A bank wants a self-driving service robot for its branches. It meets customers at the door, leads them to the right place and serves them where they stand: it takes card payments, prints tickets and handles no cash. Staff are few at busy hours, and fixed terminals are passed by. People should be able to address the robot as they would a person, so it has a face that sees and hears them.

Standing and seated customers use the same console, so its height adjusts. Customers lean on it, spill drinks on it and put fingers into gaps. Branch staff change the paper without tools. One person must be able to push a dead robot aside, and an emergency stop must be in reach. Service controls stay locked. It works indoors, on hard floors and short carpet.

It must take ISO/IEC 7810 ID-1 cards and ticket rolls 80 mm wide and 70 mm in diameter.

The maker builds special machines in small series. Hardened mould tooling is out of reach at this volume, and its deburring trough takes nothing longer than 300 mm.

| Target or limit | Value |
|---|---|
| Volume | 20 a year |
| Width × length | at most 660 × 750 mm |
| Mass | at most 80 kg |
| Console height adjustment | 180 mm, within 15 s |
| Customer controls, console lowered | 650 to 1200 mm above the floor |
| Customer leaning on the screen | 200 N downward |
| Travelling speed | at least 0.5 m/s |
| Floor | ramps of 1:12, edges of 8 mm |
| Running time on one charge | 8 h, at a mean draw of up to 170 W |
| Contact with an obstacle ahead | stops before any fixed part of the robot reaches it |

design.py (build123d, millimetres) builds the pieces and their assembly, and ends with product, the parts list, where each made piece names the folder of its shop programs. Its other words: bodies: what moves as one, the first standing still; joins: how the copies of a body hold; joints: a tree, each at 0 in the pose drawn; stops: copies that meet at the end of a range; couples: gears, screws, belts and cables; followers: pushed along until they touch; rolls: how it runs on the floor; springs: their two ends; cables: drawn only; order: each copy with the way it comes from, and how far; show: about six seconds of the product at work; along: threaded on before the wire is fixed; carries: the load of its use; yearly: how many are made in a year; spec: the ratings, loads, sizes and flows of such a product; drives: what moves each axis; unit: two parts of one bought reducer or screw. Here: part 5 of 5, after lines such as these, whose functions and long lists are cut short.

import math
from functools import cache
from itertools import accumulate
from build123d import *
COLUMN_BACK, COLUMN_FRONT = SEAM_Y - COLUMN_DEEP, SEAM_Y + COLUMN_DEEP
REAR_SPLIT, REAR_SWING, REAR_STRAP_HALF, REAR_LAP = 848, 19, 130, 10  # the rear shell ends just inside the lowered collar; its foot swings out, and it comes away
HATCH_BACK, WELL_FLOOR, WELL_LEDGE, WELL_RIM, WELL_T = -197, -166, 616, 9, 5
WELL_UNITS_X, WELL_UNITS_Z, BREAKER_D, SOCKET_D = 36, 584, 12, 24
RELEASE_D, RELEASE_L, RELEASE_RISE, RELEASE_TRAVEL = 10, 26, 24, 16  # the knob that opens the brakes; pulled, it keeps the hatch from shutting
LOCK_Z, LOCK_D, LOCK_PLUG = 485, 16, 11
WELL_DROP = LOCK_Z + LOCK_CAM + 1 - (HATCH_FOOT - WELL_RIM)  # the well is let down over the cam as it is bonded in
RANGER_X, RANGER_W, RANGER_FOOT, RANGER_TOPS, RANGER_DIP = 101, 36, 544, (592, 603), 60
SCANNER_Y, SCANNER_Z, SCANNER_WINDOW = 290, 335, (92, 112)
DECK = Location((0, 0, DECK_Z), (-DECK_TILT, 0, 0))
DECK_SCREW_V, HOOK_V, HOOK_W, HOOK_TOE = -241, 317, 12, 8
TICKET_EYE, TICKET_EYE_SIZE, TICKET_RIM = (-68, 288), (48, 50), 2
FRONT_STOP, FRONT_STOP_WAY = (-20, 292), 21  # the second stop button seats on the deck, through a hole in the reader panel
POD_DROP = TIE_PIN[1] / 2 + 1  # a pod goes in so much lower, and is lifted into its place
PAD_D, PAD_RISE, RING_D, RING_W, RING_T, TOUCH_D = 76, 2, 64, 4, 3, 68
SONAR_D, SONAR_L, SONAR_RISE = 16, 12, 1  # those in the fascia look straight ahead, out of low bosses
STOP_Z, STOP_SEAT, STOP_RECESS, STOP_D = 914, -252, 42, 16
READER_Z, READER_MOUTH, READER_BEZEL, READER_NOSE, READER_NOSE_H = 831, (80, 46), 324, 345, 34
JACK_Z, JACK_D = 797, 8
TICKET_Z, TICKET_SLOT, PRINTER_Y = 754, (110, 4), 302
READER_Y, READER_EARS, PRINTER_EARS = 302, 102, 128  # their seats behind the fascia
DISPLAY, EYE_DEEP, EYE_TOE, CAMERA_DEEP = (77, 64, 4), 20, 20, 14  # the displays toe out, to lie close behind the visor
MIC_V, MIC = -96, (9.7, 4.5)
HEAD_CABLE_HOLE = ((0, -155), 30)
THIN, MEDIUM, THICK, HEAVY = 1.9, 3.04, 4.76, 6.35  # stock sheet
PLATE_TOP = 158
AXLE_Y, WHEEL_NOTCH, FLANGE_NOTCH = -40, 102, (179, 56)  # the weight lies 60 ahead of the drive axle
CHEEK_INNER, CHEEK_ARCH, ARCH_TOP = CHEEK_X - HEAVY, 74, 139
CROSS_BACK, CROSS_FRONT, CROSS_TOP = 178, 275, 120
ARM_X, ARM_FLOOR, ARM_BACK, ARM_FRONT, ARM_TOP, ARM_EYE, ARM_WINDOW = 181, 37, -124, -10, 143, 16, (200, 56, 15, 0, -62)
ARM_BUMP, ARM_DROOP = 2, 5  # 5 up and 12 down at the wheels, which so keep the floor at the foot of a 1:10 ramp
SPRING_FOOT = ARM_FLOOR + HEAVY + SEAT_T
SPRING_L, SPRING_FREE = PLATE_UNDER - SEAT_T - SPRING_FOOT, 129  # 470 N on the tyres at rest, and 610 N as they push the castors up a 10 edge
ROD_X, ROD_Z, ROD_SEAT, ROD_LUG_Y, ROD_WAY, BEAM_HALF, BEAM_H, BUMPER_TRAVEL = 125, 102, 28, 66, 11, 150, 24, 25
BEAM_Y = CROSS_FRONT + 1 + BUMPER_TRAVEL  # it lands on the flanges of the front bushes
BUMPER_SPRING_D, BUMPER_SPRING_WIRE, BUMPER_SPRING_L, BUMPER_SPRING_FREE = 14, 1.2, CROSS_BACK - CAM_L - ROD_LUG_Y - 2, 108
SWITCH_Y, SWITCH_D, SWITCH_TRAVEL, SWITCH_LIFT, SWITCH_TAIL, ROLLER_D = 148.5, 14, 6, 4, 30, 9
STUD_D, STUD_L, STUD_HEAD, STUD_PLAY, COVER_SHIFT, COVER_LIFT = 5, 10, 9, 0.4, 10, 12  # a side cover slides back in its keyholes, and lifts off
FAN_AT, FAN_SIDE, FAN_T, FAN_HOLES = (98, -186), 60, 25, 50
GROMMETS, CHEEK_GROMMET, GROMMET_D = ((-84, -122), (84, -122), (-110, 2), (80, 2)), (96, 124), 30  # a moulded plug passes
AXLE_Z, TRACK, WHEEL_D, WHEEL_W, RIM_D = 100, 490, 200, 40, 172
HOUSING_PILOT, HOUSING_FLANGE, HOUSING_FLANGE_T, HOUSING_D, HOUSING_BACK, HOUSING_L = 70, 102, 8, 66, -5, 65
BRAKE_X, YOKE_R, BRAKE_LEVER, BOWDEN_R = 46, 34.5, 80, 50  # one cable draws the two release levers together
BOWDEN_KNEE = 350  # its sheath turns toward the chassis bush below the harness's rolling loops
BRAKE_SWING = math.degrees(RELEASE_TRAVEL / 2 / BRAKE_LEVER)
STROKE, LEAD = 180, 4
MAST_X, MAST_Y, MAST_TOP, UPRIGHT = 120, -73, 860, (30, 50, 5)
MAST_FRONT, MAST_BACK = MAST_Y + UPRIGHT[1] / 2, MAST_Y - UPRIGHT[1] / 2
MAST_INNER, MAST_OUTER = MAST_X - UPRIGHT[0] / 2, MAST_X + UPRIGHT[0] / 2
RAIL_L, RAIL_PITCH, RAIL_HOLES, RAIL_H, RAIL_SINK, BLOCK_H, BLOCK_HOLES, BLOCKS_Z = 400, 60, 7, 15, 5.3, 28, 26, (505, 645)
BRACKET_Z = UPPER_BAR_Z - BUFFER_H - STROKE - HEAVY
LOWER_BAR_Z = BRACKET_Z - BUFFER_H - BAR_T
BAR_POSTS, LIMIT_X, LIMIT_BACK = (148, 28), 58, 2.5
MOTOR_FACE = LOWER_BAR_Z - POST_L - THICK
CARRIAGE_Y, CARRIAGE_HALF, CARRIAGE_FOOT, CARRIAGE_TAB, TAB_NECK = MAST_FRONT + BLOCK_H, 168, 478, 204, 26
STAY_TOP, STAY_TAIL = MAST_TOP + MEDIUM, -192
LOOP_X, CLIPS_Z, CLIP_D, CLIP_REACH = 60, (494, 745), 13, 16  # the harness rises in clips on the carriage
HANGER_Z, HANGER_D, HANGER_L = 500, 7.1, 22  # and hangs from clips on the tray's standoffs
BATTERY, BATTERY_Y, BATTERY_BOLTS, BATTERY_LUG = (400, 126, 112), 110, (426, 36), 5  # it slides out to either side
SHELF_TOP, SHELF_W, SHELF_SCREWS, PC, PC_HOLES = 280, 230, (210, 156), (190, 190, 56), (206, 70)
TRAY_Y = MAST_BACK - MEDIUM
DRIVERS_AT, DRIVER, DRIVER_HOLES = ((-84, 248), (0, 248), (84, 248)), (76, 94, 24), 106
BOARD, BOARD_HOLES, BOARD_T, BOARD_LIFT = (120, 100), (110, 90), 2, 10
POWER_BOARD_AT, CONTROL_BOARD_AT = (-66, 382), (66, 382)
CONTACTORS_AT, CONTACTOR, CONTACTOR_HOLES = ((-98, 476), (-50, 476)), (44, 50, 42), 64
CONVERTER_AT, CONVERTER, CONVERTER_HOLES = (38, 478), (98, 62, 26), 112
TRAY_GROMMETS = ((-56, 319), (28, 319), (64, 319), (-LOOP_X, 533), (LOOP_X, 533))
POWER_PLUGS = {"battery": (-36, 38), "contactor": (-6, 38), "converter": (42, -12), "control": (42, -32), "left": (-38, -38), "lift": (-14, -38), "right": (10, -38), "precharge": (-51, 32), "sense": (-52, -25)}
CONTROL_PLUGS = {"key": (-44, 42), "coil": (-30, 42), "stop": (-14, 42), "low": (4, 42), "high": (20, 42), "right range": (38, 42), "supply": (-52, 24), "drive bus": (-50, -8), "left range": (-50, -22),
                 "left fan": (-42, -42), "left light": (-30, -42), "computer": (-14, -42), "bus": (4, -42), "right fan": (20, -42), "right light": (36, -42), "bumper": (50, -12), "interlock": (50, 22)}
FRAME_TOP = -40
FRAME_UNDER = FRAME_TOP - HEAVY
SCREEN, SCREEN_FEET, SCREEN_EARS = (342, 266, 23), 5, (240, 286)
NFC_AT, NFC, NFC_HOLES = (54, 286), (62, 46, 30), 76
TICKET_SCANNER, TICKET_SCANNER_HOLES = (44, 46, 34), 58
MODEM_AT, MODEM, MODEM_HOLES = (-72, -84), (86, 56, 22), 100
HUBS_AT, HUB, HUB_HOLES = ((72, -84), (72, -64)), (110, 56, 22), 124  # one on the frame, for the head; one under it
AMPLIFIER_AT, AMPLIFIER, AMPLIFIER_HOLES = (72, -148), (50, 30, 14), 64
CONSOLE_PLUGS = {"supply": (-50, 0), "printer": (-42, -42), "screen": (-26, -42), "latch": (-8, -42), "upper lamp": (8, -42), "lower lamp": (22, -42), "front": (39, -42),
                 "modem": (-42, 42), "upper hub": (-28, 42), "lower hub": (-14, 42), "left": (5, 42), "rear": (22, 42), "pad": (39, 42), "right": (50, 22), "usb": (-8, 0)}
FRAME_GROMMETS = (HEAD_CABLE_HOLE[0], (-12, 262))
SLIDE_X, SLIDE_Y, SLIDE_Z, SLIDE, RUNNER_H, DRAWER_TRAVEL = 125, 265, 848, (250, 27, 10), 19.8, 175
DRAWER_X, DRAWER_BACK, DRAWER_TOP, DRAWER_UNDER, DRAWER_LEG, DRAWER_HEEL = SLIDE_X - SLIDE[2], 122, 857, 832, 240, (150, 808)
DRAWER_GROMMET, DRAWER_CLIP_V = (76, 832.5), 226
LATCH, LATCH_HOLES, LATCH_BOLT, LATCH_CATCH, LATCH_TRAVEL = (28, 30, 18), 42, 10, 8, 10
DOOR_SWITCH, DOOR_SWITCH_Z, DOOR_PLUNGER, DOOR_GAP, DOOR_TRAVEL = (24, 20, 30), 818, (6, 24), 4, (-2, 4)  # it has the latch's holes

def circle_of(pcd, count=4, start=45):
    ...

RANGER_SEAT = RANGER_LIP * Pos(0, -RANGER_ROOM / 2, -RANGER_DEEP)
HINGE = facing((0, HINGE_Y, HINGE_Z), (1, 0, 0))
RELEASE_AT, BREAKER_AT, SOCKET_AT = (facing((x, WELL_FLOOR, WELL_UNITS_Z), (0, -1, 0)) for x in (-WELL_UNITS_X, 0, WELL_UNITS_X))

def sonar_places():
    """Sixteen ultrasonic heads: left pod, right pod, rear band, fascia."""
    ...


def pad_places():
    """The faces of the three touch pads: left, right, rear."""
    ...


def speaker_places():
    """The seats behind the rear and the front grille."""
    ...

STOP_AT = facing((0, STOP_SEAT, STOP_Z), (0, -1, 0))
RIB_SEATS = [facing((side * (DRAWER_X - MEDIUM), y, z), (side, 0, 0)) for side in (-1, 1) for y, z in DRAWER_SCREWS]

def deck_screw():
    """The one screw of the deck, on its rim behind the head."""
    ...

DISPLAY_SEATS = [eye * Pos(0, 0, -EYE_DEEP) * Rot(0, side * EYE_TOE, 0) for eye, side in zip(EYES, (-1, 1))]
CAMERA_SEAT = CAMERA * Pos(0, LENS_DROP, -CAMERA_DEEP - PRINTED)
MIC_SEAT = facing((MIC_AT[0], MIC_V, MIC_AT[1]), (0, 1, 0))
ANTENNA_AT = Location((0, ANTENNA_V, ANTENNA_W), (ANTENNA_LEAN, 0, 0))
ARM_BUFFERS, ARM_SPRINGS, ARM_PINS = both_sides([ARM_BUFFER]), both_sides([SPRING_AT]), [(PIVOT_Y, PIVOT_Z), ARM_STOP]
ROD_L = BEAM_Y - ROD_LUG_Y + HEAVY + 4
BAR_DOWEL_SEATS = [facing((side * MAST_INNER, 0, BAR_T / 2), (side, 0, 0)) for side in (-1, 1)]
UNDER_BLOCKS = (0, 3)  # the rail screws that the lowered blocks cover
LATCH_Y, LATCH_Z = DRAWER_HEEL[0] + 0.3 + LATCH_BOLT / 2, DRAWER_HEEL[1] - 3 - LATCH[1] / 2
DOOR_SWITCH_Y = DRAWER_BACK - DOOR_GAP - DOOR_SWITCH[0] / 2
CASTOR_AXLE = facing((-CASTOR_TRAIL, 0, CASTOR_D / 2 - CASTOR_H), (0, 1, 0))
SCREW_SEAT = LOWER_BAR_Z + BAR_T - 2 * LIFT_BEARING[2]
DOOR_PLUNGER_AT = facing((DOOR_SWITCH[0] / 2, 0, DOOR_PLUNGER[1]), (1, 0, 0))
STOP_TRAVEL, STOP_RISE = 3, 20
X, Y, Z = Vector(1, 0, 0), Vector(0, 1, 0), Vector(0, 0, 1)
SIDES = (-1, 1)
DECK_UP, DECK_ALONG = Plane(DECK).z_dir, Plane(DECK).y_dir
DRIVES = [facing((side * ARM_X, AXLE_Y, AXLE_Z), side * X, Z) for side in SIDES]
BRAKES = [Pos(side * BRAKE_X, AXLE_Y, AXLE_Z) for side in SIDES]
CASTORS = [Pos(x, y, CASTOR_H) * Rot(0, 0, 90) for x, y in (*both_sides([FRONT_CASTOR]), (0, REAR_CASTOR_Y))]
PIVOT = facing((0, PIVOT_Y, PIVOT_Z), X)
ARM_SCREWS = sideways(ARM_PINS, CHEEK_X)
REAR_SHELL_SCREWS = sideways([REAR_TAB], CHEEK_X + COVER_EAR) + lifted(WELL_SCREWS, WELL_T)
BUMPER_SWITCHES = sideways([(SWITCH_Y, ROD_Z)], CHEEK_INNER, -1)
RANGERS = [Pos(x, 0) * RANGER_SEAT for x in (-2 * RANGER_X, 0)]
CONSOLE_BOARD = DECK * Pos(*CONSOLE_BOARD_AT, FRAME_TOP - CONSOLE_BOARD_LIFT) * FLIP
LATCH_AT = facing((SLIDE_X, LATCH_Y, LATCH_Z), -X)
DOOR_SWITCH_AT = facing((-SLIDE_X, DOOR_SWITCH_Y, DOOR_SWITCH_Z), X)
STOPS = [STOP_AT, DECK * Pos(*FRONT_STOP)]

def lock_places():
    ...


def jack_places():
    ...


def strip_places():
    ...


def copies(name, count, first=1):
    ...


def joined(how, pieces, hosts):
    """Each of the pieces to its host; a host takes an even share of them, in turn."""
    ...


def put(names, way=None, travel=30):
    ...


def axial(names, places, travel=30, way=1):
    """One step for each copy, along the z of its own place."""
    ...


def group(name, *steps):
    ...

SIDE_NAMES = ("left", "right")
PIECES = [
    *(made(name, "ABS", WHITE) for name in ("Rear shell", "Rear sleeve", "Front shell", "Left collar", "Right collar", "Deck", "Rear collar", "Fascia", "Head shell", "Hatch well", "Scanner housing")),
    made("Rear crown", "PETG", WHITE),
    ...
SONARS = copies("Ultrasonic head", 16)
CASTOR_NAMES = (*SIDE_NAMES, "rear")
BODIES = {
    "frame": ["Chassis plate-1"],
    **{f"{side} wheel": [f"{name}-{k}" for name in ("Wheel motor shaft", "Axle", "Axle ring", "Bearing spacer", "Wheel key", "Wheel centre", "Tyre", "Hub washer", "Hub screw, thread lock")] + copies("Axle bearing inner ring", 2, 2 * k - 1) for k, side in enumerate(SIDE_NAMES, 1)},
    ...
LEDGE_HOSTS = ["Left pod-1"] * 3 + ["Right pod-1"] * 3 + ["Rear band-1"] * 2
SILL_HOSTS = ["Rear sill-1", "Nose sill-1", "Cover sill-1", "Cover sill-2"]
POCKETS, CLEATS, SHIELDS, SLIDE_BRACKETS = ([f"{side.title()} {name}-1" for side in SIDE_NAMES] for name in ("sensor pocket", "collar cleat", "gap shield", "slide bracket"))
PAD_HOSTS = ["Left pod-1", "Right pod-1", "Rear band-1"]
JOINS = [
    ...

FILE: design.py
    *joined("press", ["Deck insert-1"], "Rear band-1"),
    # Shells and visor are bonded with methacrylate; sensors, displays and loudspeakers with silicone, which a blade parts.
    *joined("glue", copies("Hinge pin", 2), "Hatch-1"),
    *joined("glue", ["Bumper-1", *copies("Bumper rod", 2)], "Bumper beam-1"),
    *joined("glue", copies("Ledge shim", 6), LEDGE_HOSTS[:6]),
    *joined("glue", copies("Tie pin", 2), PAD_HOSTS[:2]),
    *joined("glue", [f"{where} pile strip-1" for where in ("Left", "Right", "Rear", "Front")], ["Left collar-1", "Right collar-1", "Rear collar-1", "Fascia-1"]),
    *joined("glue", SILL_HOSTS, ["Rear shell-1", "Nose-1", "Left side cover-1", "Right side cover-1"]),
    *joined("glue", ["Hatch well-1", *copies("Rear tab", 2), *copies("Rear light guide", 2), *copies("Seam tongue", 2, 5)], "Rear shell-1"),
    *joined("glue", ["Rear crown-1", "Rear strap-1", *copies("Column block", 2)], "Rear sleeve-1"),
    *joined("glue", ["Nose-1", "Scanner housing-1", *copies("Column block", 2, 3), *POCKETS, "Nose strap-1", *copies("Seam tongue", 4)], "Front shell-1"),
    *joined("glue", ["Nose strap-1"], "Nose-1"),
    *joined("glue", SHIELDS, ["Left side cover-1", "Right side cover-1"]),
    *joined("glue", CLEATS * 2, [*PAD_HOSTS[:2], "Left collar-1", "Right collar-1"]),
    *joined("glue", copies("Range sensor", 2), POCKETS),
    *joined("glue", copies("Magnet", 2), ["Hatch well-1", "Hatch-1"]),
    *joined("glue", copies("LED strip", 4), copies("Rear light guide", 2) + copies("Front light guide", 2)),
    *joined("glue", ["Left collar-1", "Right collar-1", "Rear collar-1"], PAD_HOSTS),
    *joined("glue", SONARS, [*PAD_HOSTS, "Fascia-1"]),
    *joined("glue", copies("Touch ring", 3), PAD_HOSTS),
    *joined("glue", copies("Touch sensor", 3), PAD_HOSTS),
    *joined("glue", ["Rear loudspeaker-1", "Front loudspeaker-1"], ["Rear band-1", "Fascia-1"]),
    *joined("glue", copies("Front light guide", 2), "Fascia-1"),
    *joined("glue", [*copies("Deck hook", 3), "Reader panel-1", "Ticket window-1"], "Deck-1"),
    *joined("glue", ["Screen gasket-1"], "Touch screen-1"),
    *joined("glue", [*copies("Eye display", 2), "Camera-1", "Microphone-1", "Visor-1"], "Eye carrier-1"),
]


def joint(name, kind, on, at, axis, span=None, moves=None, **more):
    return {"name": name, "type": kind, "on": on, "moves": moves or name, "at": [*at], "axis": [*axis], **({"range": [*span]} if span else {}), **more}

JOINTS = [
    joint("drive arm", "hinge", "frame", PIVOT.position, X, (-ARM_BUMP, ARM_DROOP)),  # it drops only where the floor falls away
    *(joint(f"{name} wheel", "hinge", "drive arm", (side * TRACK / 2, AXLE_Y, AXLE_Z), -X) for name, side in zip(SIDE_NAMES, SIDES)),
    joint("lift", "slide", "frame", (0, MAST_Y, BRACKET_Z), Z, (0, STROKE), "console"),
    joint("lift screw", "hinge", "frame", (0, MAST_Y, SCREW_SEAT), Z),
    *(joint(f"{end} castor fork", "hinge", "frame", place.position, Z) for end, place in zip(CASTOR_NAMES, CASTORS)),
    *(joint(f"{end} castor wheel", "hinge", f"{end} castor fork", (place * CASTOR_AXLE).position, -X) for end, place in zip(CASTOR_NAMES, CASTORS)),
    joint("bumper", "slide", "frame", (0, BEAM_Y, ROD_Z), Y, (-BUMPER_TRAVEL, 0)),
    *(joint(f"{name} plunger", "slide", "frame", place.position, Plane(place).z_dir, (-SWITCH_TRAVEL, 0)) for name, place in zip(SIDE_NAMES, BUMPER_SWITCHES)),
    joint("hatch", "hinge", "frame", HINGE.position, X, (0, 90), holds_by=copies("Magnet", 2), after={"key": 90}),
    joint("key", "hinge", "frame", lock_places()[0].position, Y, (0, 90), holds_by=["Key switch-1", "Key switch plug-1"]),
    joint("brake release", "slide", "frame", RELEASE_AT.position, -Y, (0, RELEASE_TRAVEL), holds_by=["Release bush-1", "Release knob-1"], after={"key": 90, "hatch": 90}),
    *(joint(f"{name} brake lever", "hinge", "drive arm", place.position, side * Z, (0, BRAKE_SWING)) for name, place, side in zip(SIDE_NAMES, BRAKES, SIDES)),
    joint("drawer latch", "slide", "console", LATCH_AT.position, -Z, (0, LATCH_TRAVEL), holds_by=["Drawer latch-1", "Drawer latch bolt-1"]),
    joint("drawer", "slide", "console", (0, SLIDE_Y, SLIDE_Z), Y, (0, DRAWER_TRAVEL), holds_by=["Drawer latch bolt-1", "Drawer-1"], after={"lift": STROKE, "drawer latch": LATCH_TRAVEL}),
    joint("drawer switch", "slide", "console", (DOOR_SWITCH_AT * DOOR_PLUNGER_AT).position, Y, DOOR_TRAVEL),
    joint("stop button", "slide", "console", STOP_AT.position, Y, (0, STOP_TRAVEL), holds_by=["Stop button-1", "Stop button head-1"]),
    joint("front stop button", "slide", "console", STOPS[1].position, -DECK_UP, (0, STOP_TRAVEL), holds_by=["Stop button-2", "Stop button head-2"]),
]


def drive_steps(k, out):
    """One wheel drive is built on the bench, and goes in through its side of the arm."""
    bearings = [put([f"Axle bearing outer ring-{n}", f"Axle bearing inner ring-{n}"], out, 80) for n in (2 * k - 1, 2 * k)]
    return [
        group(f"drive {k}", put(f"Axle housing-{k}"), put([f"Wheel motor-{k}", f"Wheel motor shaft-{k}", f"Brake yoke-{k}"], -out, 40),
              group(f"axle {k}", put(f"Axle-{k}"), put(f"Axle ring-{k}", -out, 40)), put(f"@axle {k}", out, 80),
              bearings[0], put(f"Bearing spacer-{k}", out, 70), bearings[1], put(f"Bearing cap-{k}", out, 40), put(copies("Gearbox screw", 4, 4 * k - 3), out, 110)),
        put(f"@drive {k}", out, 260), put(copies("Housing screw", 4, 4 * k - 3), out, 100), {"put": [f"Wheel key-{k}"], "path": [[0, 0, 4], [*(out * 40)]]},
        put([f"Wheel centre-{k}", f"Tyre-{k}"], out, 60), put(f"Hub washer-{k}", out), put(f"Hub screw, thread lock-{k}", out), put(f"Brake lever-{k}", Y),
    ]


def castor_steps(k):
    return [put([f"Castor {part}-{k}" for part in ("plate", "fork", "wheel")], -Z), put(copies("Castor screw, thread lock", 4, 4 * k - 3), -Z, 80)]


def lift_bearing(k, travel):
    return put([f"Lift bearing outer ring-{k}", f"Lift bearing inner ring-{k}"], Z, travel)


def rail_screws(k, covered):
    return [screw for n, screw in enumerate(copies("Rail screw", RAIL_HOLES, RAIL_HOLES * (k - 1) + 1)) if (n in UNDER_BLOCKS) == covered]


def upright_steps(k, out):
    """The right rail is tightened against its pins. The left one hangs on two slack screws until the carriage has set it."""
    blocks, right = copies("Rail block", 2, 2 * k - 1), k == 2
    return [
        group(f"upright {k}", put(f"{SIDE_NAMES[k - 1].title()} upright-1"), *[put(copies("Rail dowel", 2), Y)] * right, put([f"Rail-{k}", *blocks], Y), *[put(rail_screws(k, False), Y, 40)] * right,
              {**put(rail_screws(k, True), Y, 40), "aside": {block: [0, 0, RAIL_PITCH] for block in blocks}},
              put(f"Gusset-{k}", out), put(copies("Mast bolt", 2, 2 * k - 1), -out, 60), put(copies("Mast nut", 2, 2 * k - 1), out)),
        put(f"@upright {k}", out, 60), put(copies("Bar screw", 4, 4 * k - 3), out, 60),
    ]


def band_steps(k):
    """Sonars, touch ring and touch sensor of a pod or of the rear band."""
    first, pad = 4 * (k - 1), pad_places()[k - 1 : k]
    return [*axial(SONARS[first : first + 4], sonar_places()[first : first + 4], 20), *axial([f"Touch ring-{k}"], pad, 10), *axial([f"Touch sensor-{k}"], pad, 20, -1)]


WHIP = Plane(DECK * ANTENNA_AT).z_dir
ORDER = [
    put("Chassis plate-1"), put(copies("Cheek", 2), -Z), put("Cross member-1", -Z, 100), put(["Castor bracket-1", *copies("Rod lug", 2), *copies("Cover lug", 2)], -Z),
    put(copies("Chassis cable bush", 4), Z), *axial(copies("Chassis cable bush", 2, 5), DRIVES), put(copies("Bumper bush", 4), Y),
    *(put([f"Bumper switch-{k}", f"Bumper switch plunger-{k}"], -side * X, 50) for k, side in enumerate(SIDES, 1)), *castor_steps(1), *castor_steps(2), *castor_steps(3),
    put([*copies("Spring seat", 2, 3), *copies("Buffer", 2, 5)], -Z),
    group("drive arm", put("Drive arm-1"), put("Pivot bush-1", X), put("Pivot bush-2", -X), put(copies("Spring seat", 2), Z), put(copies("Arm spring", 2), Z)),
    put("@drive arm", -Z, 130), *axial(copies("Arm pin", 4), ARM_SCREWS, 40), *axial(copies("Arm nut, thread lock", 4), ARM_SCREWS, 10, -1),
    *drive_steps(1, -X), *drive_steps(2, X),
    group("mast",
          put("Mast bar-1"), *axial(copies("Bar dowel", 2), BAR_DOWEL_SEATS), lift_bearing(1, 30), lift_bearing(2, 30), put("Bearing retainer-1", Z), put(copies("Retainer screw", 2), Z), put([*copies("Buffer", 2), "Limit switch-1"], Z, 40),
          group("screw", put(["Lead screw-1", "Lead nut-1"]), put("Nut bracket-1", Z, 240), put(copies("Nut screw", 4), -Z, 70)),
          put("@screw", Z, 80), put("Bearing nut, thread lock-1", -Z, 40),
          group("top bar", put("Mast bar-2"), *axial(copies("Bar dowel", 2, 3), BAR_DOWEL_SEATS), put([*copies("Buffer", 2, 3), "Limit switch-2"], -Z, 40)),
          put("@top bar", Z, 60), lift_bearing(3, 30),  # pressed on while the screw's bare foot stands on the anvil
          put("Coupling-1", -Z),
          group("lift motor", put("Motor plate-1"), put(["Lift motor-1", "Lift motor shaft-1"], -Z), put(copies("Lift motor screw", 4), Z), put(copies("Motor post", 4), Z), put(copies("Post screw", 4), -Z, 70)),
          put("@lift motor", -Z, 60),
          *upright_steps(1, -X), *upright_steps(2, X)),
    put("@mast", Z, 50), put(copies("Gusset screw", 6), Z),
    group("stay", put("Stay-1"), put(copies("Stay nut", 3), -Z), put(copies("Stay nut", 2, 4), Z)),
    put("@stay", Z), put(copies("Stay screw", 4), Z),
    group("scanner", put("Scanner bracket-1"), put("Laser scanner-1", Z), put(copies("Scanner screw", 2), -Z)),
    put("@scanner", Y, 100), put(copies("Scanner bracket screw", 2), Z),
    group("shelf", put("Computer shelf-1"), put(copies("Shelf nut", 4), -Z)),
    put("@shelf", Z, 140), put(copies("Shelf screw", 4), Z), put("Computer-1", Z), put(copies("Computer screw", 4), Z),
    group("tray", put("Electronics tray-1"), put(copies("Tray nut", 12), Y), put(copies("Standoff", 8), Y), put(copies("Clip standoff", 2), -Y), put(copies("Cable clip", 2, 5), Y), put(copies("Clip screw", 2, 5), Y),
          put(copies("Tray cable bush", 5), -Y), put([*copies("Motor driver", 3), *copies("Contactor", 2), "Converter-1"], -Y), put(copies("Unit screw", 12), -Y),
          put(["Power board-1", "Control board-1"], -Y), put(copies("Board screw", 8), -Y)),
    put("@tray", -Y, 220), put(copies("Tray screw", 4), -Y), put(copies("Fan", 2), Z), put(copies("Fan screw", 4), Z, 40),
    group("service panel", put("Service panel-1"), put(copies("Service panel nut", 2), Y), put("Charging socket-1", -Y), put("Socket nut-1", Y),
          put(["Release bush-1", "Release knob-1"], -Y, 60), put("Release nut-1", Y), put("Main breaker-1", Y), put("Breaker nut-1", -Y)),
    put("@service panel", -Y, 80), put(copies("Service panel screw", 2), -Y),
    group("carriage", put("Carriage-1"), put(copies("Tab nut", 4), -DECK_UP, 10), put(copies("Cable clip", 4), Y), put(copies("Clip screw", 4), Y)),
    put("@carriage", Y, 150), put(copies("Block screw", 16), Y), put(rail_screws(1, False), Y, 50), put(copies("Bracket screw, thread lock", 4), Y),
    group("bumper", put("Bumper beam-1"), put("Bumper-1", Y, 280), put(copies("Bumper rod", 2), -Y, 50)),
    put("@bumper", Y, 260),
    *({**put(copies(name, 2), -Z, 60), "aside": {copy: [0, CROSS_BACK - BEAM_Y + ROD_L + 2, 0] for copy in BODIES["bumper"][:4]}} for name in ("Bumper cam", "Bumper spring")),
    put(copies("Bumper clip", 2), -Z, 40),
    group("front shell", put("Front shell-1"), put("Nose-1", Y, 200), put("Scanner housing-1", Y, 100), put("Nose strap-1", -Y, 70), put(copies("Column block", 2, 3), -Y, 70), put(copies("Seam tongue", 4), -Y, 40),
          *(step for k, pocket in enumerate(POCKETS, 1) for step in (group(f"ranger {k}", put(pocket), put(f"Range sensor-{k}", Plane(RANGER_SEAT).z_dir, 90)), put(f"@ranger {k}", -Y))),
          put("Nose sill-1", -Y, 100), put(copies("Sill insert", 2), -Z)),
    put("@front shell", Y, 320), put(copies("Column screw", 2, 4), -Z), put(copies("Sill screw", 2), -Z, 20),
    group("rear sleeve", put("Rear sleeve-1"), put("Rear crown-1", Z, 40), put([*copies("Column block", 2), "Rear strap-1"], Y, 70)),
    put("@rear sleeve", -Y, 260), put(copies("Column screw", 3), Z),
    group("console frame", put("Console frame-1"), put(copies("Frame standoff", 4), DECK_UP),
          put([*copies("Frame cable bush", 2), "Contactless reader-1", "Ticket scanner-1", "Modem-1", "Console hub-1"], DECK_UP), put(copies("Frame screw", 8), DECK_UP),
          put(["Console hub-2", "Amplifier-1", "Console board-1", *copies("Cable clip", 2, 7)], -DECK_UP), put([*copies("Frame screw", 4, 9), *copies("Board screw", 4, 9), *copies("Clip screw", 2, 7)], -DECK_UP),
          group("left slide", put("Left slide bracket-1"), put(copies("Slide nut", 2) + copies("Slide nut", 2, 7), -X), put("Slide-1", X), put(["Drawer switch-1", "Drawer switch plunger-1"], X),
                put(copies("Slide screw", 2) + copies("Slide screw", 2, 7), X)),
          group("right slide", put("Right slide bracket-1"), put(copies("Slide nut", 4, 3), X), put("Slide-2", -X), put(["Drawer latch-1", "Drawer latch bolt-1"], -X), put(copies("Slide screw", 4, 3), -X)),
          put("@left slide", -DECK_UP), put("@right slide", -DECK_UP), put(copies("Frame screw", 6, 13), -DECK_UP)),
    group("fascia", put("Fascia-1"), *axial(copies("Drawer insert", 6), RIB_SEATS, 10), put("Front pile strip-1", -Y, 70),
          put(copies("Fascia insert", 4), -Y), *axial(SONARS[12:], sonar_places()[12:], 20), *axial(["Front loudspeaker-1"], speaker_places()[1:], 20, -1),
          put(copies("Front light guide", 2), -Y), put(copies("LED strip", 2, 3), -Y), *axial(["Headphone socket-1", "Headphone socket nut-1"], jack_places()),
          put("Card reader-1", -Y, 60), put("Ticket printer-1", -Y), put(copies("Fascia screw", 4), -Y),
          group("drawer", put("Drawer-1"), put(copies("Runner nut", 2), X), put(copies("Runner nut", 2, 3), -X), put(copies("Drawer cable bush", 2), -Y),
                *(step for k, side in enumerate(SIDES, 1) for step in (put(f"Slide runner-{k}", side * X), put(copies("Runner screw", 2, 2 * k - 1), side * X))),
                group("cradle", put("Paper cradle-1"), put(copies("Drawer insert", 2, 7), -Y)), put("@cradle", Y), put(copies("Drawer screw", 2, 7), -Y)),
          put("@drawer", -Y, 80), *axial(copies("Drawer screw", 6), RIB_SEATS, 11), put("Paper roll-1", Z, 100)),
    group("console", put("@console frame"), {**put("@fascia", Y, 320), "aside": {"Drawer latch bolt-1": [0, 0, -LATCH_TRAVEL]}}),
    put("@console", Z, 420), put(copies("Tab screw", 4), DECK_UP), put("Touch screen-1", DECK_UP), put(copies("Screen screw, thread lock", 4), DECK_UP), put("Screen gasket-1", DECK_UP),
    group("rear band", put("Rear band-1"), put(copies("Ledge insert", 2, 7), DECK_UP), *axial(["Deck insert-1"], [DECK * deck_screw()]), *band_steps(3), *axial(["Rear loudspeaker-1"], speaker_places(), 20, -1),
          put(["Stop button-1", "Stop button head-1"], -Y, 40), put("Stop button nut-1", Y, 40), put("Rear collar-1", -Z), put("Rear pile strip-1", Y, 70)),
    put("@rear band", -Y, 120),
    *(step for k, (name, side) in enumerate(zip(("Left", "Right"), SIDES), 1) for step in (
        group(f"pod {k}", put(f"{name} pod-1"), put(copies("Ledge insert", 3, 3 * k - 2), DECK_UP), put(copies("Ledge shim", 3, 3 * k - 2), DECK_UP), put(f"Tie pin-{k}", Z), *band_steps(k),
              put(f"{name} collar-1", -side * X, 130), put(f"{name} collar cleat-1", -side * X, 130), put(f"{name} pile strip-1", -side * X, 130)),
        {"put": [f"@pod {k}"], "path": [[0, 0, -POD_DROP], [side * 160, 0, 0]]})),
    put(copies("Ledge screw", 8), DECK_UP),
    group("deck",
          group("head", put("Head shell-1"), put(copies("Head insert", 3), -DECK_UP), {"put": ["Antenna socket-1"], "path": [[*(WHIP * -28)], [*(DECK_ALONG * 130)]]}, put("Antenna nut-1", WHIP), put("Antenna-1", WHIP)),
          put("@head"), put("Deck-1", -DECK_UP), put(copies("Head screw", 3), -DECK_UP),
          group("face", put("Eye carrier-1"), put(copies("Carrier insert", 4), -DECK_UP), put([*copies("Eye display", 2), "Microphone-1"], -DECK_ALONG, 70), *axial(["Camera-1"], [DECK * CAMERA_SEAT], 70, -1), put("Visor-1", DECK_ALONG, 110)),
          put("@face", DECK_ALONG), put(copies("Carrier screw", 4), -DECK_UP), put(copies("Deck hook", 3), -DECK_UP), put("Ticket window-1", -DECK_UP), put("Reader panel-1", DECK_UP),
          put(["Stop button-2", "Stop button head-2"], DECK_UP, 40), put("Stop button nut-2", -DECK_UP, 40)),
    {"put": ["@deck"], "path": [[*(DECK_ALONG * -(HOOK_TOE + 1))], [*(DECK_UP * 100)]]},
    *axial(["Deck screw-1"], [DECK * deck_screw()]),
    group("rear shell", put("Rear shell-1"), put(copies("Seam tongue", 2, 5), Y, 40), put(["Rear sill-1", *copies("Rear tab", 2)], Y, 100),
          group("hatch", put("Hatch well-1"), put("Magnet-1", -Y), group("flap", put("Hatch-1"), put("Magnet-2", Y)), put("@flap", -Y, 60), put("Hinge pin-1", -X), put("Hinge pin-2", X)),
          put(["Key switch-1", "Key switch plug-1"], -Y, 40), put("Key switch nut-1", Y, 40), put("Key switch cam-1", Y, 40), put("Cam screw, thread lock-1", Y, 40),
          {"put": ["@hatch"], "path": [[0, 0.2, WELL_DROP], [0, 60, 0]]}, put(copies("Rear light guide", 2), Y), put(copies("LED strip", 2), Y)),
    {"put": ["@rear shell"], "turn": {"at": [0, COLUMN_BACK, REAR_SPLIT], "axis": [*X], "angle": -REAR_SWING}, "path": [[0, 0, -REAR_LAP], [0, -320, 0]]},
    *axial(copies("Rear shell screw", 2), REAR_SHELL_SCREWS, 90),
    put(copies("Rear shell screw", 2, 3), -Y, 20),  # with the hatch open
    put("Battery-1", -X, 520), *({"put": copies("Battery screw", 2, 2 + side), "path": [[0, 0, 30], [side * 90, 0, 0]]} for side in SIDES),
    *(step for k, (name, side) in enumerate(zip(("Left", "Right"), SIDES), 1) for step in (
        group(f"cover {k}", put(f"{name} side cover-1"), put(f"Cover sill-{k}", -side * X, 70), put(SHIELDS[k - 1], -side * X, 70), put(copies("Sill insert", 2, 2 * k + 1), -Z), put(copies("Cover stud", 2, 2 * k - 1), -Z)),
        {"put": [f"@cover {k}"], "path": [[0, -COVER_SHIFT, 0], [0, 0, COVER_LIFT], [side * 90, 0, 0]]}, put(f"Cover screw-{k}", side * X, 70))),
]


# ================================================================ cables
# Rails: 25.9 V from the battery, 30 A through the main breaker to the power board. From there: the drive bus, through two
#   contactors in series, to the three drivers (fuses 10, 10 and 5 A); the converter (7.5 A); the control board (2 A), which feeds the drivers' logic.
#   12 V, 12.5 A from the converter: computer, and up the harness the console board, whose resetting fuses feed screen, printer, hubs, modem and latch.
#   5 V: control board, console board and USB.
# Each motor has a power lead and an encoder lead to its own driver; the drivers hang on the control board's CAN bus.
# Both coils take their current through the key switch and the charging socket's interlock, and each through its own contacts of the drawer's switch
#   and of both stop buttons, in series, so that nothing drives or lifts with the drawer out. The second coil's feed is also the drivers' enable.
#   The first contactor charges the bus through a resistor across the second; the processor watches the bus,
#   closes the second when it is up, and so finds a welded contact of either.
# Each brake (24 V, 0.3 A) takes its current from its driver through an auxiliary contact of both contactors: either of them drops it, whatever the bus and the drivers do.
# One contact of each bumper switch lies in the wheel drivers' forward limit input, so that the robot can only back off; the other tells the processor.
# The control board reads key, stop, bumper and limit switches and the range sensors, and drives coils, fans and rear lights.
# The upper hub serves eyes, camera with its microphone, modem and the lower hub; that serves screen, readers, printer, amplifier and console board.
# The console board drives the lamps, the drawer's latch, and the RS-485 bus of the ultrasonic heads and touch sensors.
# Each lead ends in a keyed plug; on each board, plugs with unlike pin-outs differ in their series or their number of poles.
def course(d, points, body):
    """Points with their directions along straight runs, whose corners are rounded."""
    points = [Vector(p) for p in points]
    runs = [b - a for a, b in zip(points, points[1:])]
    through = [(points[0], runs[0])]
    for k, (before, after) in enumerate(zip(runs, runs[1:])):
        room = min(before.length / (2 if k else 1), after.length / (2 if k < len(runs) - 2 else 1))
        cut = min(4 * d * math.tan(math.radians(before.get_angle(after)) / 2) + 1, room - 0.2)
        through += [(points[k + 1] - before.normalized() * cut, before), (points[k + 1] + after.normalized() * cut, after)]
    return [[body, [round(c, 2) for c in p], [round(c, 4) for c in way.normalized()]] for p, way in [*through, (points[-1], runs[-1])]]


def cable(d, *points, body="frame", colour="black"):
    return {"d": d, "finish": f"{colour} rubber", "through": course(d, points, body)}


def on_tray(x, z, h):
    return Vector(x, TRAY_Y - h, z)


def plug(name, h, shift=0):
    """From a socket of either board straight out to h above the tray."""
    (x, z), (u, v) = (POWER_BOARD_AT, POWER_PLUGS[name]) if name in POWER_PLUGS else (CONTROL_BOARD_AT, CONTROL_PLUGS[name])
    return [on_tray(x + u + shift, z + v, level) for level in (BOARD_LIFT - MEDIUM + BOARD_T, h)]


def into(name, h, shift=0):
    return plug(name, h, shift)[::-1]


def terminal(at, size, h, dx=0, dz=0):
    """From the face of a unit on the tray straight out to h."""
    return [on_tray(at[0] + dx, at[1] + dz, level) for level in (size[2], h)]


def through_tray(k, h, y, dx=0):
    x, z = TRAY_GROMMETS[k]
    return [on_tray(x + dx, z, h), Vector(x + dx, y, z)]


BATTERY_TOP, BATTERY_PORT_X, PC_BACK = PLATE_TOP + BATTERY[2], BATTERY[0] / 2 - 30, BATTERY_Y - PC[1] / 2
PAST_MAST = MAST_OUTER + 12


def base_cables():
    def from_battery(side, dy, z, y):
        port = (side * BATTERY_PORT_X, BATTERY_Y + dy)
        return [(*port, BATTERY_TOP), (*port, z), (side * PAST_MAST, 0, z), (side * PAST_MAST, y, z)]

    def pole(k, side, h=72, dz=-10):
        return terminal(CONTACTORS_AT[k], CONTACTOR, h, 12 * side, dz)

    breaker_foot, socket_back = WELL_UNITS_Z - 20, WELL_FLOOR + 22
    supply = [
        cable(6, *from_battery(-1, -30, 345, -126), (-PAST_MAST, -126, 470), (-132, -150, 532), (0, -150, 532), (0, -150, breaker_foot), colour="red"),
        cable(6, (0, -134, breaker_foot), (0, -134, 500), on_tray(-24, 440, 62), *into("battery", 62, 3.6), colour="red"),
        cable(6, *from_battery(-1, -10, 372, -138), *into("battery", 50, -3.6)),
        cable(7, *from_battery(1, -30, 345, -120), (PAST_MAST, -120, 632), (WELL_UNITS_X, -116, 632), (WELL_UNITS_X, -116, WELL_UNITS_Z), (WELL_UNITS_X, socket_back, WELL_UNITS_Z)),
        *(cable(5, *plug("contactor", 72, 3.6 * side), *pole(k, side)[::-1], colour="red") for k, side in enumerate(SIDES)),
        cable(5, *pole(0, 1, 62), *pole(1, -1, 62, 12)[::-1], colour="red"),
        cable(2.5, *plug("precharge", 54), *pole(0, 1, 54, -16)[::-1], colour="red"),
        cable(2.5, *plug("sense", 30), *into("drive bus", 30)),
        *(cable(6, *plug(name, h), *terminal(at, DRIVER, h, -20, 30)[::-1]) for name, at, h in zip(("left", "lift", "right"), DRIVERS_AT, (52, 52, 60))),
        cable(6, *plug("converter", 56), *terminal(CONVERTER_AT, CONVERTER, 56, -34, -16)[::-1]),
        cable(4, *plug("control", 44), *into("supply", 44)),
        cable(6, *terminal(CONVERTER_AT, CONVERTER, 68, -14, -16), *through_tray(1, 68, PC_BACK, -2.5)),
    ]
    lift_foot = MOTOR_FACE - 131
    lift = [cable(d, *terminal(DRIVERS_AT[1], DRIVER, 44, dx, dz), *through_tray(0, 44, MAST_Y, shift), (x, MAST_Y, 370), (x, MAST_Y, lift_foot), colour=colour) for d, dx, dz, shift, x, colour in ((5, -28, 4, -3, -8, "orange"), (4, -8, 12, 3.5, 8, "grey"))]
    bus = [
        cable(4, *plug("bus", 42), *terminal(DRIVERS_AT[2], DRIVER, 42, 20, 30)[::-1], colour="purple"),
        *(cable(4, *terminal(a, DRIVER, 42, -20, -24), *terminal(b, DRIVER, 42, 20, -24)[::-1], colour="purple") for b, a in zip(DRIVERS_AT, DRIVERS_AT[1:])),
        cable(4, *plug("computer", 36), *through_tray(1, 36, PC_BACK, 4), colour="grey"),
        *(cable(3, *plug("coil", 54, 2.5 * side), *pole(k, side, 54, 18)[::-1]) for k, side in enumerate(SIDES)),
        cable(2.5, *((WELL_UNITS_X, y, WELL_UNITS_Z - 8) for y in (socket_back, -132)), (WELL_UNITS_X, -132, 550), on_tray(112, 550, 52), *into("interlock", 52)),
        cable(3, *plug("low", 40), on_tray(98, 450, 40), on_tray(84, 572, 20), (LIMIT_X, -110, 572), (LIMIT_X, MAST_Y, 572), (LIMIT_X, MAST_Y, LOWER_BAR_Z - 8)),
        cable(3, *plug("high", 46), on_tray(104, 450, 46), on_tray(104, 600, 32), on_tray(104, STAY_TOP + 22, 18), (LIMIT_X, MAST_Y, STAY_TOP + 22), (LIMIT_X, MAST_Y, MAST_TOP + 8)),
        cable(4, (0, BATTERY_Y + PC[1] / 2, 300), (0, 225, 300), (0, 225, SCANNER_Z + 18), (0, SCANNER_Y - 25, SCANNER_Z + 18), colour="grey"),
    ]
    tail, (x, y) = CHEEK_INNER + SWITCH_TAIL, GROMMETS[3]

    def from_switch(side, dz):
        return [(side * at, along, z + dz) for at, along, z in ((tail, SWITCH_Y, ROD_Z), (tail + 16, SWITCH_Y, ROD_Z), (tail + 10, *CHEEK_GROMMET), (x + 30, *CHEEK_GROMMET))]

    sensors = [
        cable(4, *from_switch(-1, 2.5), *from_switch(1, 2.5)[::-1]),
        cable(4, *from_switch(1, -2.5), (x, y, CHEEK_GROMMET[1]), (x, y, 280), (160, y - 20, 335), (160, -110, 335), on_tray(PAST_MAST, 335, 36), *into("bumper", 36)),
    ]
    for side, name in zip(SIDES, SIDE_NAMES):
        fan_x = side * (FAN_AT[0] - FAN_SIDE / 2)
        sensors += [
            cable(3, *((RANGERS[side > 0] * Pos(0, 0, z)).position for z in (0, -22)), *((side * x, y, z) for x, y, z in ((RANGER_X, 175, 630), (RANGER_X + 10, 175, 440), (185, 90, 440), (185, -60, 440), (PAST_MAST - 8, -143, 440))), *into(f"{name} range", 42)),
            cable(2.5, (fan_x, FAN_AT[1], 172), (fan_x - side * 16, FAN_AT[1], 172), (fan_x - side * 16, -172, 300), *into(f"{name} fan", 71)),
        ]
    return supply + lift + bus + sensors


def wheel_cables():
    """Power, encoder and brake of each wheel; under the chassis they hang in bights that follow the arm."""

    def hanging(d, *points, colour):
        through = [[("drive arm" if p[2] <= AXLE_Z else body), p, way] for body, p, way in course(0.8 * d, points, "frame")]
        return {"d": d, "finish": f"{colour} rubber", "through": through}

    foot, motor_x = DRIVERS_AT[0][1] - DRIVER[1] / 2, ARM_X + HOUSING_BACK
    (first, z), (second, _) = CONTACTORS_AT
    wide, top = CONTACTOR[0] / 2, z + CONTACTOR[1] / 2
    cables = [cable(4, *(on_tray(x, top + up, 30) for x, up in ((first + 8, 0), (first + 8, 15), (second - 12, 15), (second - 12, 0))), colour="yellow")]
    for side, (x, y), driver in zip(SIDES, GROMMETS, DRIVERS_AT[::2]):
        edge, h, level, lane = first - wide - 11, 14 + 2.5 * side, z - 15 + 3 * side, second + wide + 14 + 2 * side
        cables += [
            hanging(7, (x - 3 * side, y, foot), (x - 3 * side, y, AXLE_Z - 20), (side * (motor_x - 101), AXLE_Y - 33, AXLE_Z), colour="orange"),
            hanging(5, (x + 4.5 * side, y, foot), (x + 4.5 * side, y, 56), (side * (motor_x - 152), AXLE_Y, 56), (side * (motor_x - 152), AXLE_Y, AXLE_Z - 22), colour="grey"),
            cable(3, *terminal(driver, DRIVER, 41 - side, -32, 42), *[on_tray(first, 304, 40)] * (side > 0), on_tray(edge, 335, h), on_tray(edge, level, h), on_tray(first - wide, level, h), colour="yellow"),
            hanging(3, on_tray(second + wide, level, 35), on_tray(lane, level, 35), on_tray(lane, 320, 35), on_tray(side * 42, 275, 34), on_tray(side * 42, 205, 34), (x, y - 9, 180),
                    (x, y - 9, AXLE_Z - 30), (side * BRAKE_X, AXLE_Y - 42, AXLE_Z), (side * BRAKE_X, AXLE_Y - 27, AXLE_Z), colour="yellow"),
        ]
    return cables


def rear_shell_cables():
    """The leads of the key switch and the rear lights hang in bights, so that the shell can stand 400 behind the robot while they are unplugged."""
    cables = [cable(3, *plug("key", 84), (36, -200, 235), (0, -215, 235), *((lock_places()[0] * Pos(0, -down, -14)).position for down in (85, LOCK_D / 2)))]
    for side, name, strip in zip(SIDES, SIDE_NAMES, strip_places()):
        z = 205 + 5 * side
        bight = [(side * x, y, z) for x, y in ((150, -245), (-50, -265), (-50, -235), (140, -205))]
        cables.append(cable(2.5, *((strip * Pos(0, 0, back)).position for back in (2, 22)), *bight, (side * 110, -175, 300), *into(f"{name} light", 66)))
    return cables


def release_cable():
    """The sheath ends on the left lever, and the wire runs on to the right one. Its last bend floats in the cable bush, and follows lever and arm."""
    (x, y), eye, front = GROMMETS[2], AXLE_Y + BRAKE_LEVER, (MAST_FRONT + CARRIAGE_Y) / 2
    bush_at, corner = Vector(x, y, PLATE_TOP - HEAVY / 2), Vector(x - 8, eye, AXLE_Z)
    route = [(-WELL_UNITS_X, WELL_FLOOR + RELEASE_L, WELL_UNITS_Z), (-WELL_UNITS_X, front, WELL_UNITS_Z), (-WELL_UNITS_X, front, BOWDEN_KNEE), corner + (bush_at - corner) * 1.8, corner, (-BRAKE_X - 10, eye, AXLE_Z)]
    sheath = course(BOWDEN_R / 4, route, "frame")[:-2] + [["left brake lever", [-BRAKE_X - back, eye, AXLE_Z], [1, 0, 0]] for back in (10, 4.5)]
    wire = [["brake release", [-WELL_UNITS_X, WELL_FLOOR + RELEASE_TRAVEL + 5, WELL_UNITS_Z], [0, 1, 0]], *sheath, ["right brake lever", [BRAKE_X + 4.5, eye, AXLE_Z], [1, 0, 0]]]
    return [{"d": 5, "finish": "black plastic", "through": sheath}, {"d": 1.5, "finish": "steel", "through": wire}]


def on_deck(x, v, w):
    return (DECK * Pos(x, v, w)).position


LANE = FRAME_UNDER - 12  # the console's cables run at this depth under the deck
TOP_LANE = FRAME_TOP + 14
(UPPER_HUB_BACK, _), (HUB_BACK, HUB_FRONT) = ((v - HUB[1] / 2, v + HUB[1] / 2) for _, v in HUBS_AT)
AMPLIFIER_BACK, MODEM_BACK = AMPLIFIER_AT[1] - AMPLIFIER[1] / 2, MODEM_AT[1] - MODEM[1] / 2

def from_board(name, h=24):
    """From a socket of the console board straight out."""
    return [(CONSOLE_BOARD * Pos(*CONSOLE_PLUGS[name], z)).position for z in (BOARD_T, h)]


def up_through_frame(dx, dv):
    x, v = FRAME_GROMMETS[0]
    return [on_deck(x + dx, v + dv, w) for w in (LANE - 22, TOP_LANE)]


def into_upper_hub(x):
    return [on_deck(x, v, TOP_LANE) for v in (UPPER_HUB_BACK - 18, UPPER_HUB_BACK)]


def behind(place, deep, more=14, dx=0):
    """From the back of a unit straight inward."""
    return [(place * Pos(dx, 0, -z)).position for z in (deep, deep + more)]


def harness():
    """Power, stop circuit, USB and video: in through the tray, down in a loop that rolls as the console rises, and up the carriage."""

    def looped(d, k, dx, start, *end, colour="black"):
        x, z = TRAY_GROMMETS[k][0] + dx, TRAY_GROMMETS[k][1]
        down, up = (y + 1.2 + CLIP_D / 2 for y in (TRAY_Y + HANGER_L, CARRIAGE_Y + THICK))
        fixed = course(d, [*start, on_tray(x, z, 30), (x, down, z), (x, down, HANGER_Z - 7)], "frame")
        rising = course(d, [(x, up, HANGER_Z - 7 - STROKE / 2), (x, up, 800), *(end)], "console")
        return {"d": d, "finish": f"{colour} rubber", "through": fixed + rising}

    def over_mast(x):
        return [(x, 20, 850), (x, 20, 905), (x, -60, 905)]

    switch = DOOR_SWITCH_Y - DOOR_SWITCH[0] / 2
    stop = [(-30, -150, 1030), (-30, -200, 1072), (-30, -231, 1062), (-62, -226, 1020), (-62, -228, 950), (-30, -233, STOP_Z), (-5.5, -233, STOP_Z)]
    return [
        looped(7, 3, -2.6, terminal(CONVERTER_AT, CONVERTER, 54, -34, 4), *over_mast(-62), *from_board("supply", 60)[::-1]),
        looped(5, 3, 3.6, plug("stop", 78) + [on_tray(-20, 515, 44)], (-56, 30, 806), (-104, 60, DOOR_SWITCH_Z - 5), (-104, switch, DOOR_SWITCH_Z - 5), colour="yellow"),
        cable(5, (-114, switch, DOOR_SWITCH_Z + 5), (-114, 40, DOOR_SWITCH_Z + 5), (-54, 34, 850), *over_mast(-54)[1:], *stop, body="console", colour="yellow"),
        # The front button's lead has slack under the frame, which draws up through the bush while the deck is lifted.
        cable(4, (-103, switch, DOOR_SWITCH_Z + 5), (-103, 60, DOOR_SWITCH_Z + 5), on_deck(-96, 90, LANE - 14), on_deck(-55, 150, LANE - 16), on_deck(-50, 222, LANE - 16),
              on_deck(-12, 268, LANE - 16), on_deck(-12, 268, -18.5), on_deck(FRONT_STOP[0], FRONT_STOP[1] - 5.5, -18.5), body="console", colour="yellow"),
        looped(5, 4, -3.6, [*through_tray(2, 54, PC_BACK, -4)[::-1], on_tray(56, 500, 54)], *over_mast(56), *up_through_frame(6, -4), *into_upper_hub(26), colour="grey"),
        looped(7, 4, 2.6, [*through_tray(2, 56, PC_BACK, 3)[::-1], on_tray(66, 490, 54)], on_deck(62, 110, -110), on_deck(62, 110, FRAME_TOP + SCREEN_FEET), colour="blue"),
    ]


def sonar_jumpers(chain, body):
    sonars = sonar_places()

    def end(a, b):
        return min((behind(sonars[a], SONAR_L, 9, dx) for dx in (-3, 3)), key=lambda points: (points[0] - sonars[b].position).length)

    return [cable(2, *end(a, b), *VIA.get((a, b), ()), *end(b, a)[::-1], body=body) for a, b in zip(chain, chain[1:])]


def console_cables():
    def lead(d, *points):
        return cable(d, *points, body="console")

    def forward(x, v=215):
        return [on_deck(x, HUB_FRONT, LANE), on_deck(x, v, LANE)]

    def backward(x):
        return [on_deck(x, HUB_BACK, LANE), on_deck(x, HUB_BACK - 20, LANE)]

    sonars, pads = sonar_places(), pad_places()
    touch = [behind(place, RING_T + 5.1, 12) for place in pads]
    chains = ((3, 2, 1, 0), (7, 6, 5, 4), (9, 8, 10, 11))
    first = [behind(sonars[chain[0]], SONAR_L, 9.5)[::-1] for chain in chains]
    trunks = [
        *(jumper for chain in chains for jumper in sonar_jumpers(chain, "console")),
        lead(3, *from_board("left"), on_deck(-150, -132, LANE - 14), on_deck(-212, -80, LANE - 8), (-226, -95, 985), (-226, -90, 900), *first[0]),
        lead(3, *from_board("right"), on_deck(150, -104, LANE - 16), on_deck(212, -80, LANE - 8), (226, -95, 985), (226, -90, 900), *first[1]),
        lead(3, *from_board("rear"), on_deck(-100, -165, LANE - 6), (-100, -215, 1065), (-100, -215, 935), *first[2]),
        *(lead(2, *behind(sonars[k], SONAR_L, 9), *touch[n][::-1]) for n, k in enumerate((0, 4))),
        lead(2, *from_board("pad"), on_deck(-14, -185, LANE - 6), *touch[2][::-1]),
    ]
    latch_foot = LATCH_Z - LATCH[1] / 2
    units = [
        lead(4, *from_board("screen"), on_deck(-98, 0, LANE), on_deck(-98, 60, LANE), on_deck(-98, 60, FRAME_TOP + SCREEN_FEET)),
        lead(4, *forward(116, 60), on_deck(116, 60, FRAME_TOP + SCREEN_FEET)),
        lead(3, *from_board("modem", 28), *up_through_frame(-8, 0), on_deck(-44, MODEM_BACK - 18, TOP_LANE), on_deck(-44, MODEM_BACK, TOP_LANE)),
        lead(4, *(on_deck(x, MODEM_BACK + MODEM[1] + ahead, TOP_LANE) for x, ahead in ((30, 0), (30, 20), (-44, 20), (-44, 0)))),  # USB, from the upper hub to the modem
        lead(3, *from_board("upper hub", 32), *up_through_frame(-2, -8), *into_upper_hub(54)),
        lead(3, *from_board("lower hub", 36), on_deck(0, -124, LANE - 26), *backward(28)[::-1]),
        lead(4, *backward(42), *up_through_frame(4, 5), *into_upper_hub(40)),
        lead(4, *backward(60), on_deck(40, HUB_BACK - 24, LANE - 42), *from_board("usb", 48)[::-1]),
        lead(4, on_deck(84, HUB_BACK, LANE + 4), on_deck(84, AMPLIFIER_BACK + AMPLIFIER[1], LANE + 4)),
        lead(3, *(on_deck(62, AMPLIFIER_BACK - back, LANE + 4) for back in (0, 12)), (62, -205, 1068), (62, -226, 1056), (62, -226, 1010), (speaker_places()[0] * Pos(15, 0, -10)).position),
        lead(2.5, *from_board("latch"), on_deck(-60, -14, LANE - 8), on_deck(104, -14, LANE - 8), on_deck(104, 60, LANE), (104, 40, 800), (116, 110, latch_foot - 14), (116, LATCH_Y, latch_foot - 14), (116, LATCH_Y, latch_foot)),
    ]
    (x, v), top = FRAME_GROMMETS[1], FRAME_TOP + 18
    readers = [
        lead(4, *forward(86, 30), on_deck(x + 12, 150, LANE - 6), on_deck(x + 3, v, LANE - 6), on_deck(x + 3, v, top), on_deck(NFC_AT[0] - NFC[0] / 2, v + 8, top)),
        lead(4, *forward(100, 30), on_deck(x + 12, 160, LANE - 10), on_deck(x - 3, v, LANE - 10), on_deck(x - 3, v, top), on_deck(TICKET_EYE[0] + TICKET_SCANNER[0] / 2, v + 10, top)),
    ]
    x, v = HEAD_CABLE_HOLE[0]

    def to_head(side, k, dx, dv):
        """A bight on the frame lets the deck be held 200 above it while the plugs go in."""
        level = TOP_LANE + 4 * k
        return [on_deck(side * 140, v + 8, level), on_deck(side * 110, v - 24, level), on_deck(side * 40, v - 14, level), on_deck(x + dx, v + dv, TOP_LANE + 6), on_deck(x + dx, v + dv, 24)]

    head = [
        *(lead(3, *into_upper_hub(84 + 14 * k)[::-1], *to_head(1, k, dx, 4), *behind(DECK * seat, deep, 14)[::-1])
          for k, (dx, seat, deep) in enumerate(((-6, DISPLAY_SEATS[0], DISPLAY[2]), (0, CAMERA_SEAT * Pos(0, -10), 6), (6, DISPLAY_SEATS[1], DISPLAY[2])))),
        lead(2, *behind(DECK * MIC_SEAT, MIC[1], 12), on_deck(-120, -118, 18), on_deck(-50, -118, 18), *behind(DECK * CAMERA_SEAT * Pos(-10, -12), 6, 10)[::-1]),
        lead(3, *(on_deck(-100, MODEM_BACK - back, TOP_LANE) for back in (0, 18)), *to_head(-1, 0, 0, -6), *((DECK * ANTENNA_AT * Pos(0, 0, -z)).position for z in (56, 21))),
    ]
    return trunks + units + readers + head


def drawer_cables():
    """Four leads on each side turn back through a clip under the frame, and roll in a loop as the drawer opens."""

    def looped(d, side, k, start, *end):
        (dx, dz), (x, z) = circle_of(7.4)[k], DRAWER_GROMMET
        lane, x, w = side * (24 + 5 * k), side * (x + dx), FRAME_UNDER - 1.2 - CLIP_D / 2 - dz
        fixed = [*start, on_deck(lane, 10, LANE), on_deck(lane, DRAWER_CLIP_V + 30, LANE), on_deck(x, DRAWER_CLIP_V + 30, w), on_deck(x, DRAWER_CLIP_V - 8, w)]
        moving = [(x, DRAWER_BACK - 40, z + dz), (x, DRAWER_BACK + 90, z + dz), *end]
        return {"d": d, "finish": "black rubber", "through": course(d, fixed, "console") + course(d, moving, "drawer")}

    def from_hub(x):
        return [on_deck(x, HUB_FRONT + ahead, LANE) for ahead in (0, 16)]

    def from_amplifier(dv, x):
        return [on_deck(at, AMPLIFIER_AT[1] + dv, LANE + 4) for at in (AMPLIFIER_AT[0] - AMPLIFIER[0] / 2, x + 14)] + [on_deck(x, v, LANE) for v in (HUB_BACK - 20, HUB_FRONT + 12)]

    strips, speaker, feed = strip_places()[2:], speaker_places()[1], TICKET_Z + 20
    return [
        looped(4, 1, 0, from_hub(44), (70, READER_Y - 50, READER_Z + 4), (36, READER_Y - 50, READER_Z + 4)),
        looped(4, 1, 3, from_hub(62), (78, 280, 824), (78, 284, feed), (52, 284, feed)),
        looped(3, 1, 1, from_amplifier(6, 4), (68, 264, 830), (62, 290, JACK_Z + 4), *behind(jack_places()[0], 18, 12)[::-1]),
        looped(3, 1, 2, from_amplifier(-2, 9), (76, 258, 826), (86, 268, 780), (80, 266, 690), *((speaker * Pos(at, 0, -11)).position for at in (-45, -15))),
        looped(4, -1, 3, from_board("printer"), (-78, 280, 824), (-78, 284, feed), (-52, 284, feed)),
        looped(2.5, -1, 1, from_board("upper lamp"), (-60, 278, 848), *((strips[0] * Pos(end, 0, 1.2)).position for end in (-52, -30))),
        looped(2.5, -1, 2, from_board("lower lamp"), (-66, 262, 828), (-64, 298, 797), *((strips[1] * Pos(-26, up, 3.3)).position for up in (21, 0))),
        looped(3, -1, 0, from_board("front"), *behind(sonar_places()[12], SONAR_L, 14)[::-1]),
        *sonar_jumpers((12, 13, 15, 14), "drawer"),
    ]


# Where the bus of the ultrasonic heads has to go round something.
VIA = {(2, 1): [(-250, 40, 868)], (6, 5): [(250, 40, 868)], (8, 10): [(-40, -228, 940), (40, -228, 940)], (13, 15): [(-50, 280, 850), (50, 280, 850)]}

product = {
    "name": "Mobile banking robot",
    "yearly": 20,
    "pieces": {name: piece for pieces in PIECES for name, piece in pieces.items()},
    "bodies": BODIES,
    "joins": JOINS,
    "joints": JOINTS,
    "stops": [
        {"joint": "lift", "at": 0, "between": ["Nut bracket-1", "Buffer-1"]},
        {"joint": "lift", "at": STROKE, "between": ["Nut bracket-1", "Buffer-3"]},
        {"joint": "drive arm", "at": ARM_DROOP, "between": ["Drive arm-1", "Arm pin-2"]},
        {"joint": "drive arm", "at": -ARM_BUMP, "between": ["Drive arm-1", "Buffer-5"]},
        {"joint": "bumper", "at": 0, "between": ["Bumper clip-1", "Cross member-1"]},
        {"joint": "bumper", "at": -BUMPER_TRAVEL, "between": ["Bumper beam-1", "Bumper bush-1"]},
        {"joint": "hatch", "at": 0, "between": ["Hatch-1", "Hatch well-1"]},
        {"joint": "hatch", "at": 90, "between": ["Hatch-1", "Rear shell-1"]},
    ],
    "couples": [
        {"follows": "lift screw", "drive": "lift", "ratio": -360 / LEAD, "between": ["Lead screw-1", "Lead nut-1"], "unit": True},
        *({"follows": f"{side} brake lever", "drive": "brake release", "ratio": BRAKE_SWING / RELEASE_TRAVEL, "cable": True} for side in SIDE_NAMES),
    ],
    "followers": [
        *({"joint": f"{side} plunger", "between": [f"Bumper switch plunger-{k}", f"Bumper cam-{k}"], "toward": 1} for k, side in enumerate(SIDE_NAMES, 1)),
        {"joint": "drawer switch", "between": ["Drawer switch plunger-1", "Drawer-1"], "toward": 1},
    ],
    "springs": [
        *({"copy": f"Arm spring-{k}", "from": ["drive arm", [*at, SPRING_FOOT]], "to": ["frame", [*at, SPRING_FOOT + SPRING_L]]} for k, at in enumerate(ARM_SPRINGS, 1)),
        *({"copy": f"Bumper spring-{k}", "from": ["frame", [side * ROD_X, ROD_LUG_Y + 1, ROD_Z]], "to": ["bumper", [side * ROD_X, ROD_LUG_Y + 1 + BUMPER_SPRING_L, ROD_Z]]} for k, side in enumerate(SIDES, 1)),
    ],
    "drives": [
        *({"joint": f"{side} wheel", "by": [f"Wheel motor-{k}", f"Wheel motor shaft-{k}"], "rated": 12, "peak": 25, "speed": 360, "brake": True} for k, side in enumerate(SIDE_NAMES, 1)),
        {"joint": "lift", "by": ["Lift motor-1", "Lift motor shaft-1"], "rated": 600, "peak": 1000, "speed": 14},  # no brake: the lead screw locks itself
    ],
    "rolls": {"along": [0, 1, 0], "wheels": [["left wheel", "Tyre-1"], ["right wheel", "Tyre-2"], *([f"{end} castor wheel", f"Castor wheel-{k}"] for k, end in enumerate(CASTOR_NAMES, 1))]},
    "cables": base_cables() + wheel_cables() + rear_shell_cables() + release_cable() + harness() + console_cables() + drawer_cables(),
    "order": ORDER,
    "show": [{"move": {"roll": 500}, "seconds": 2}, {"move": {"lift": STROKE}, "seconds": 2}, {"light": True, "seconds": 0.5}, {"move": {"lift": 0}, "seconds": 1.5}, {"move": {"roll": 0}, "seconds": 1.5}],
    "carries": [{"on": ["Touch screen-1"], "newtons": 200}],  # a customer leans on it
    "spec": {"size": [600, 680, None], "grams": 80000, "volts": 25.9, "watts": 170, "run_hours": 8},
}
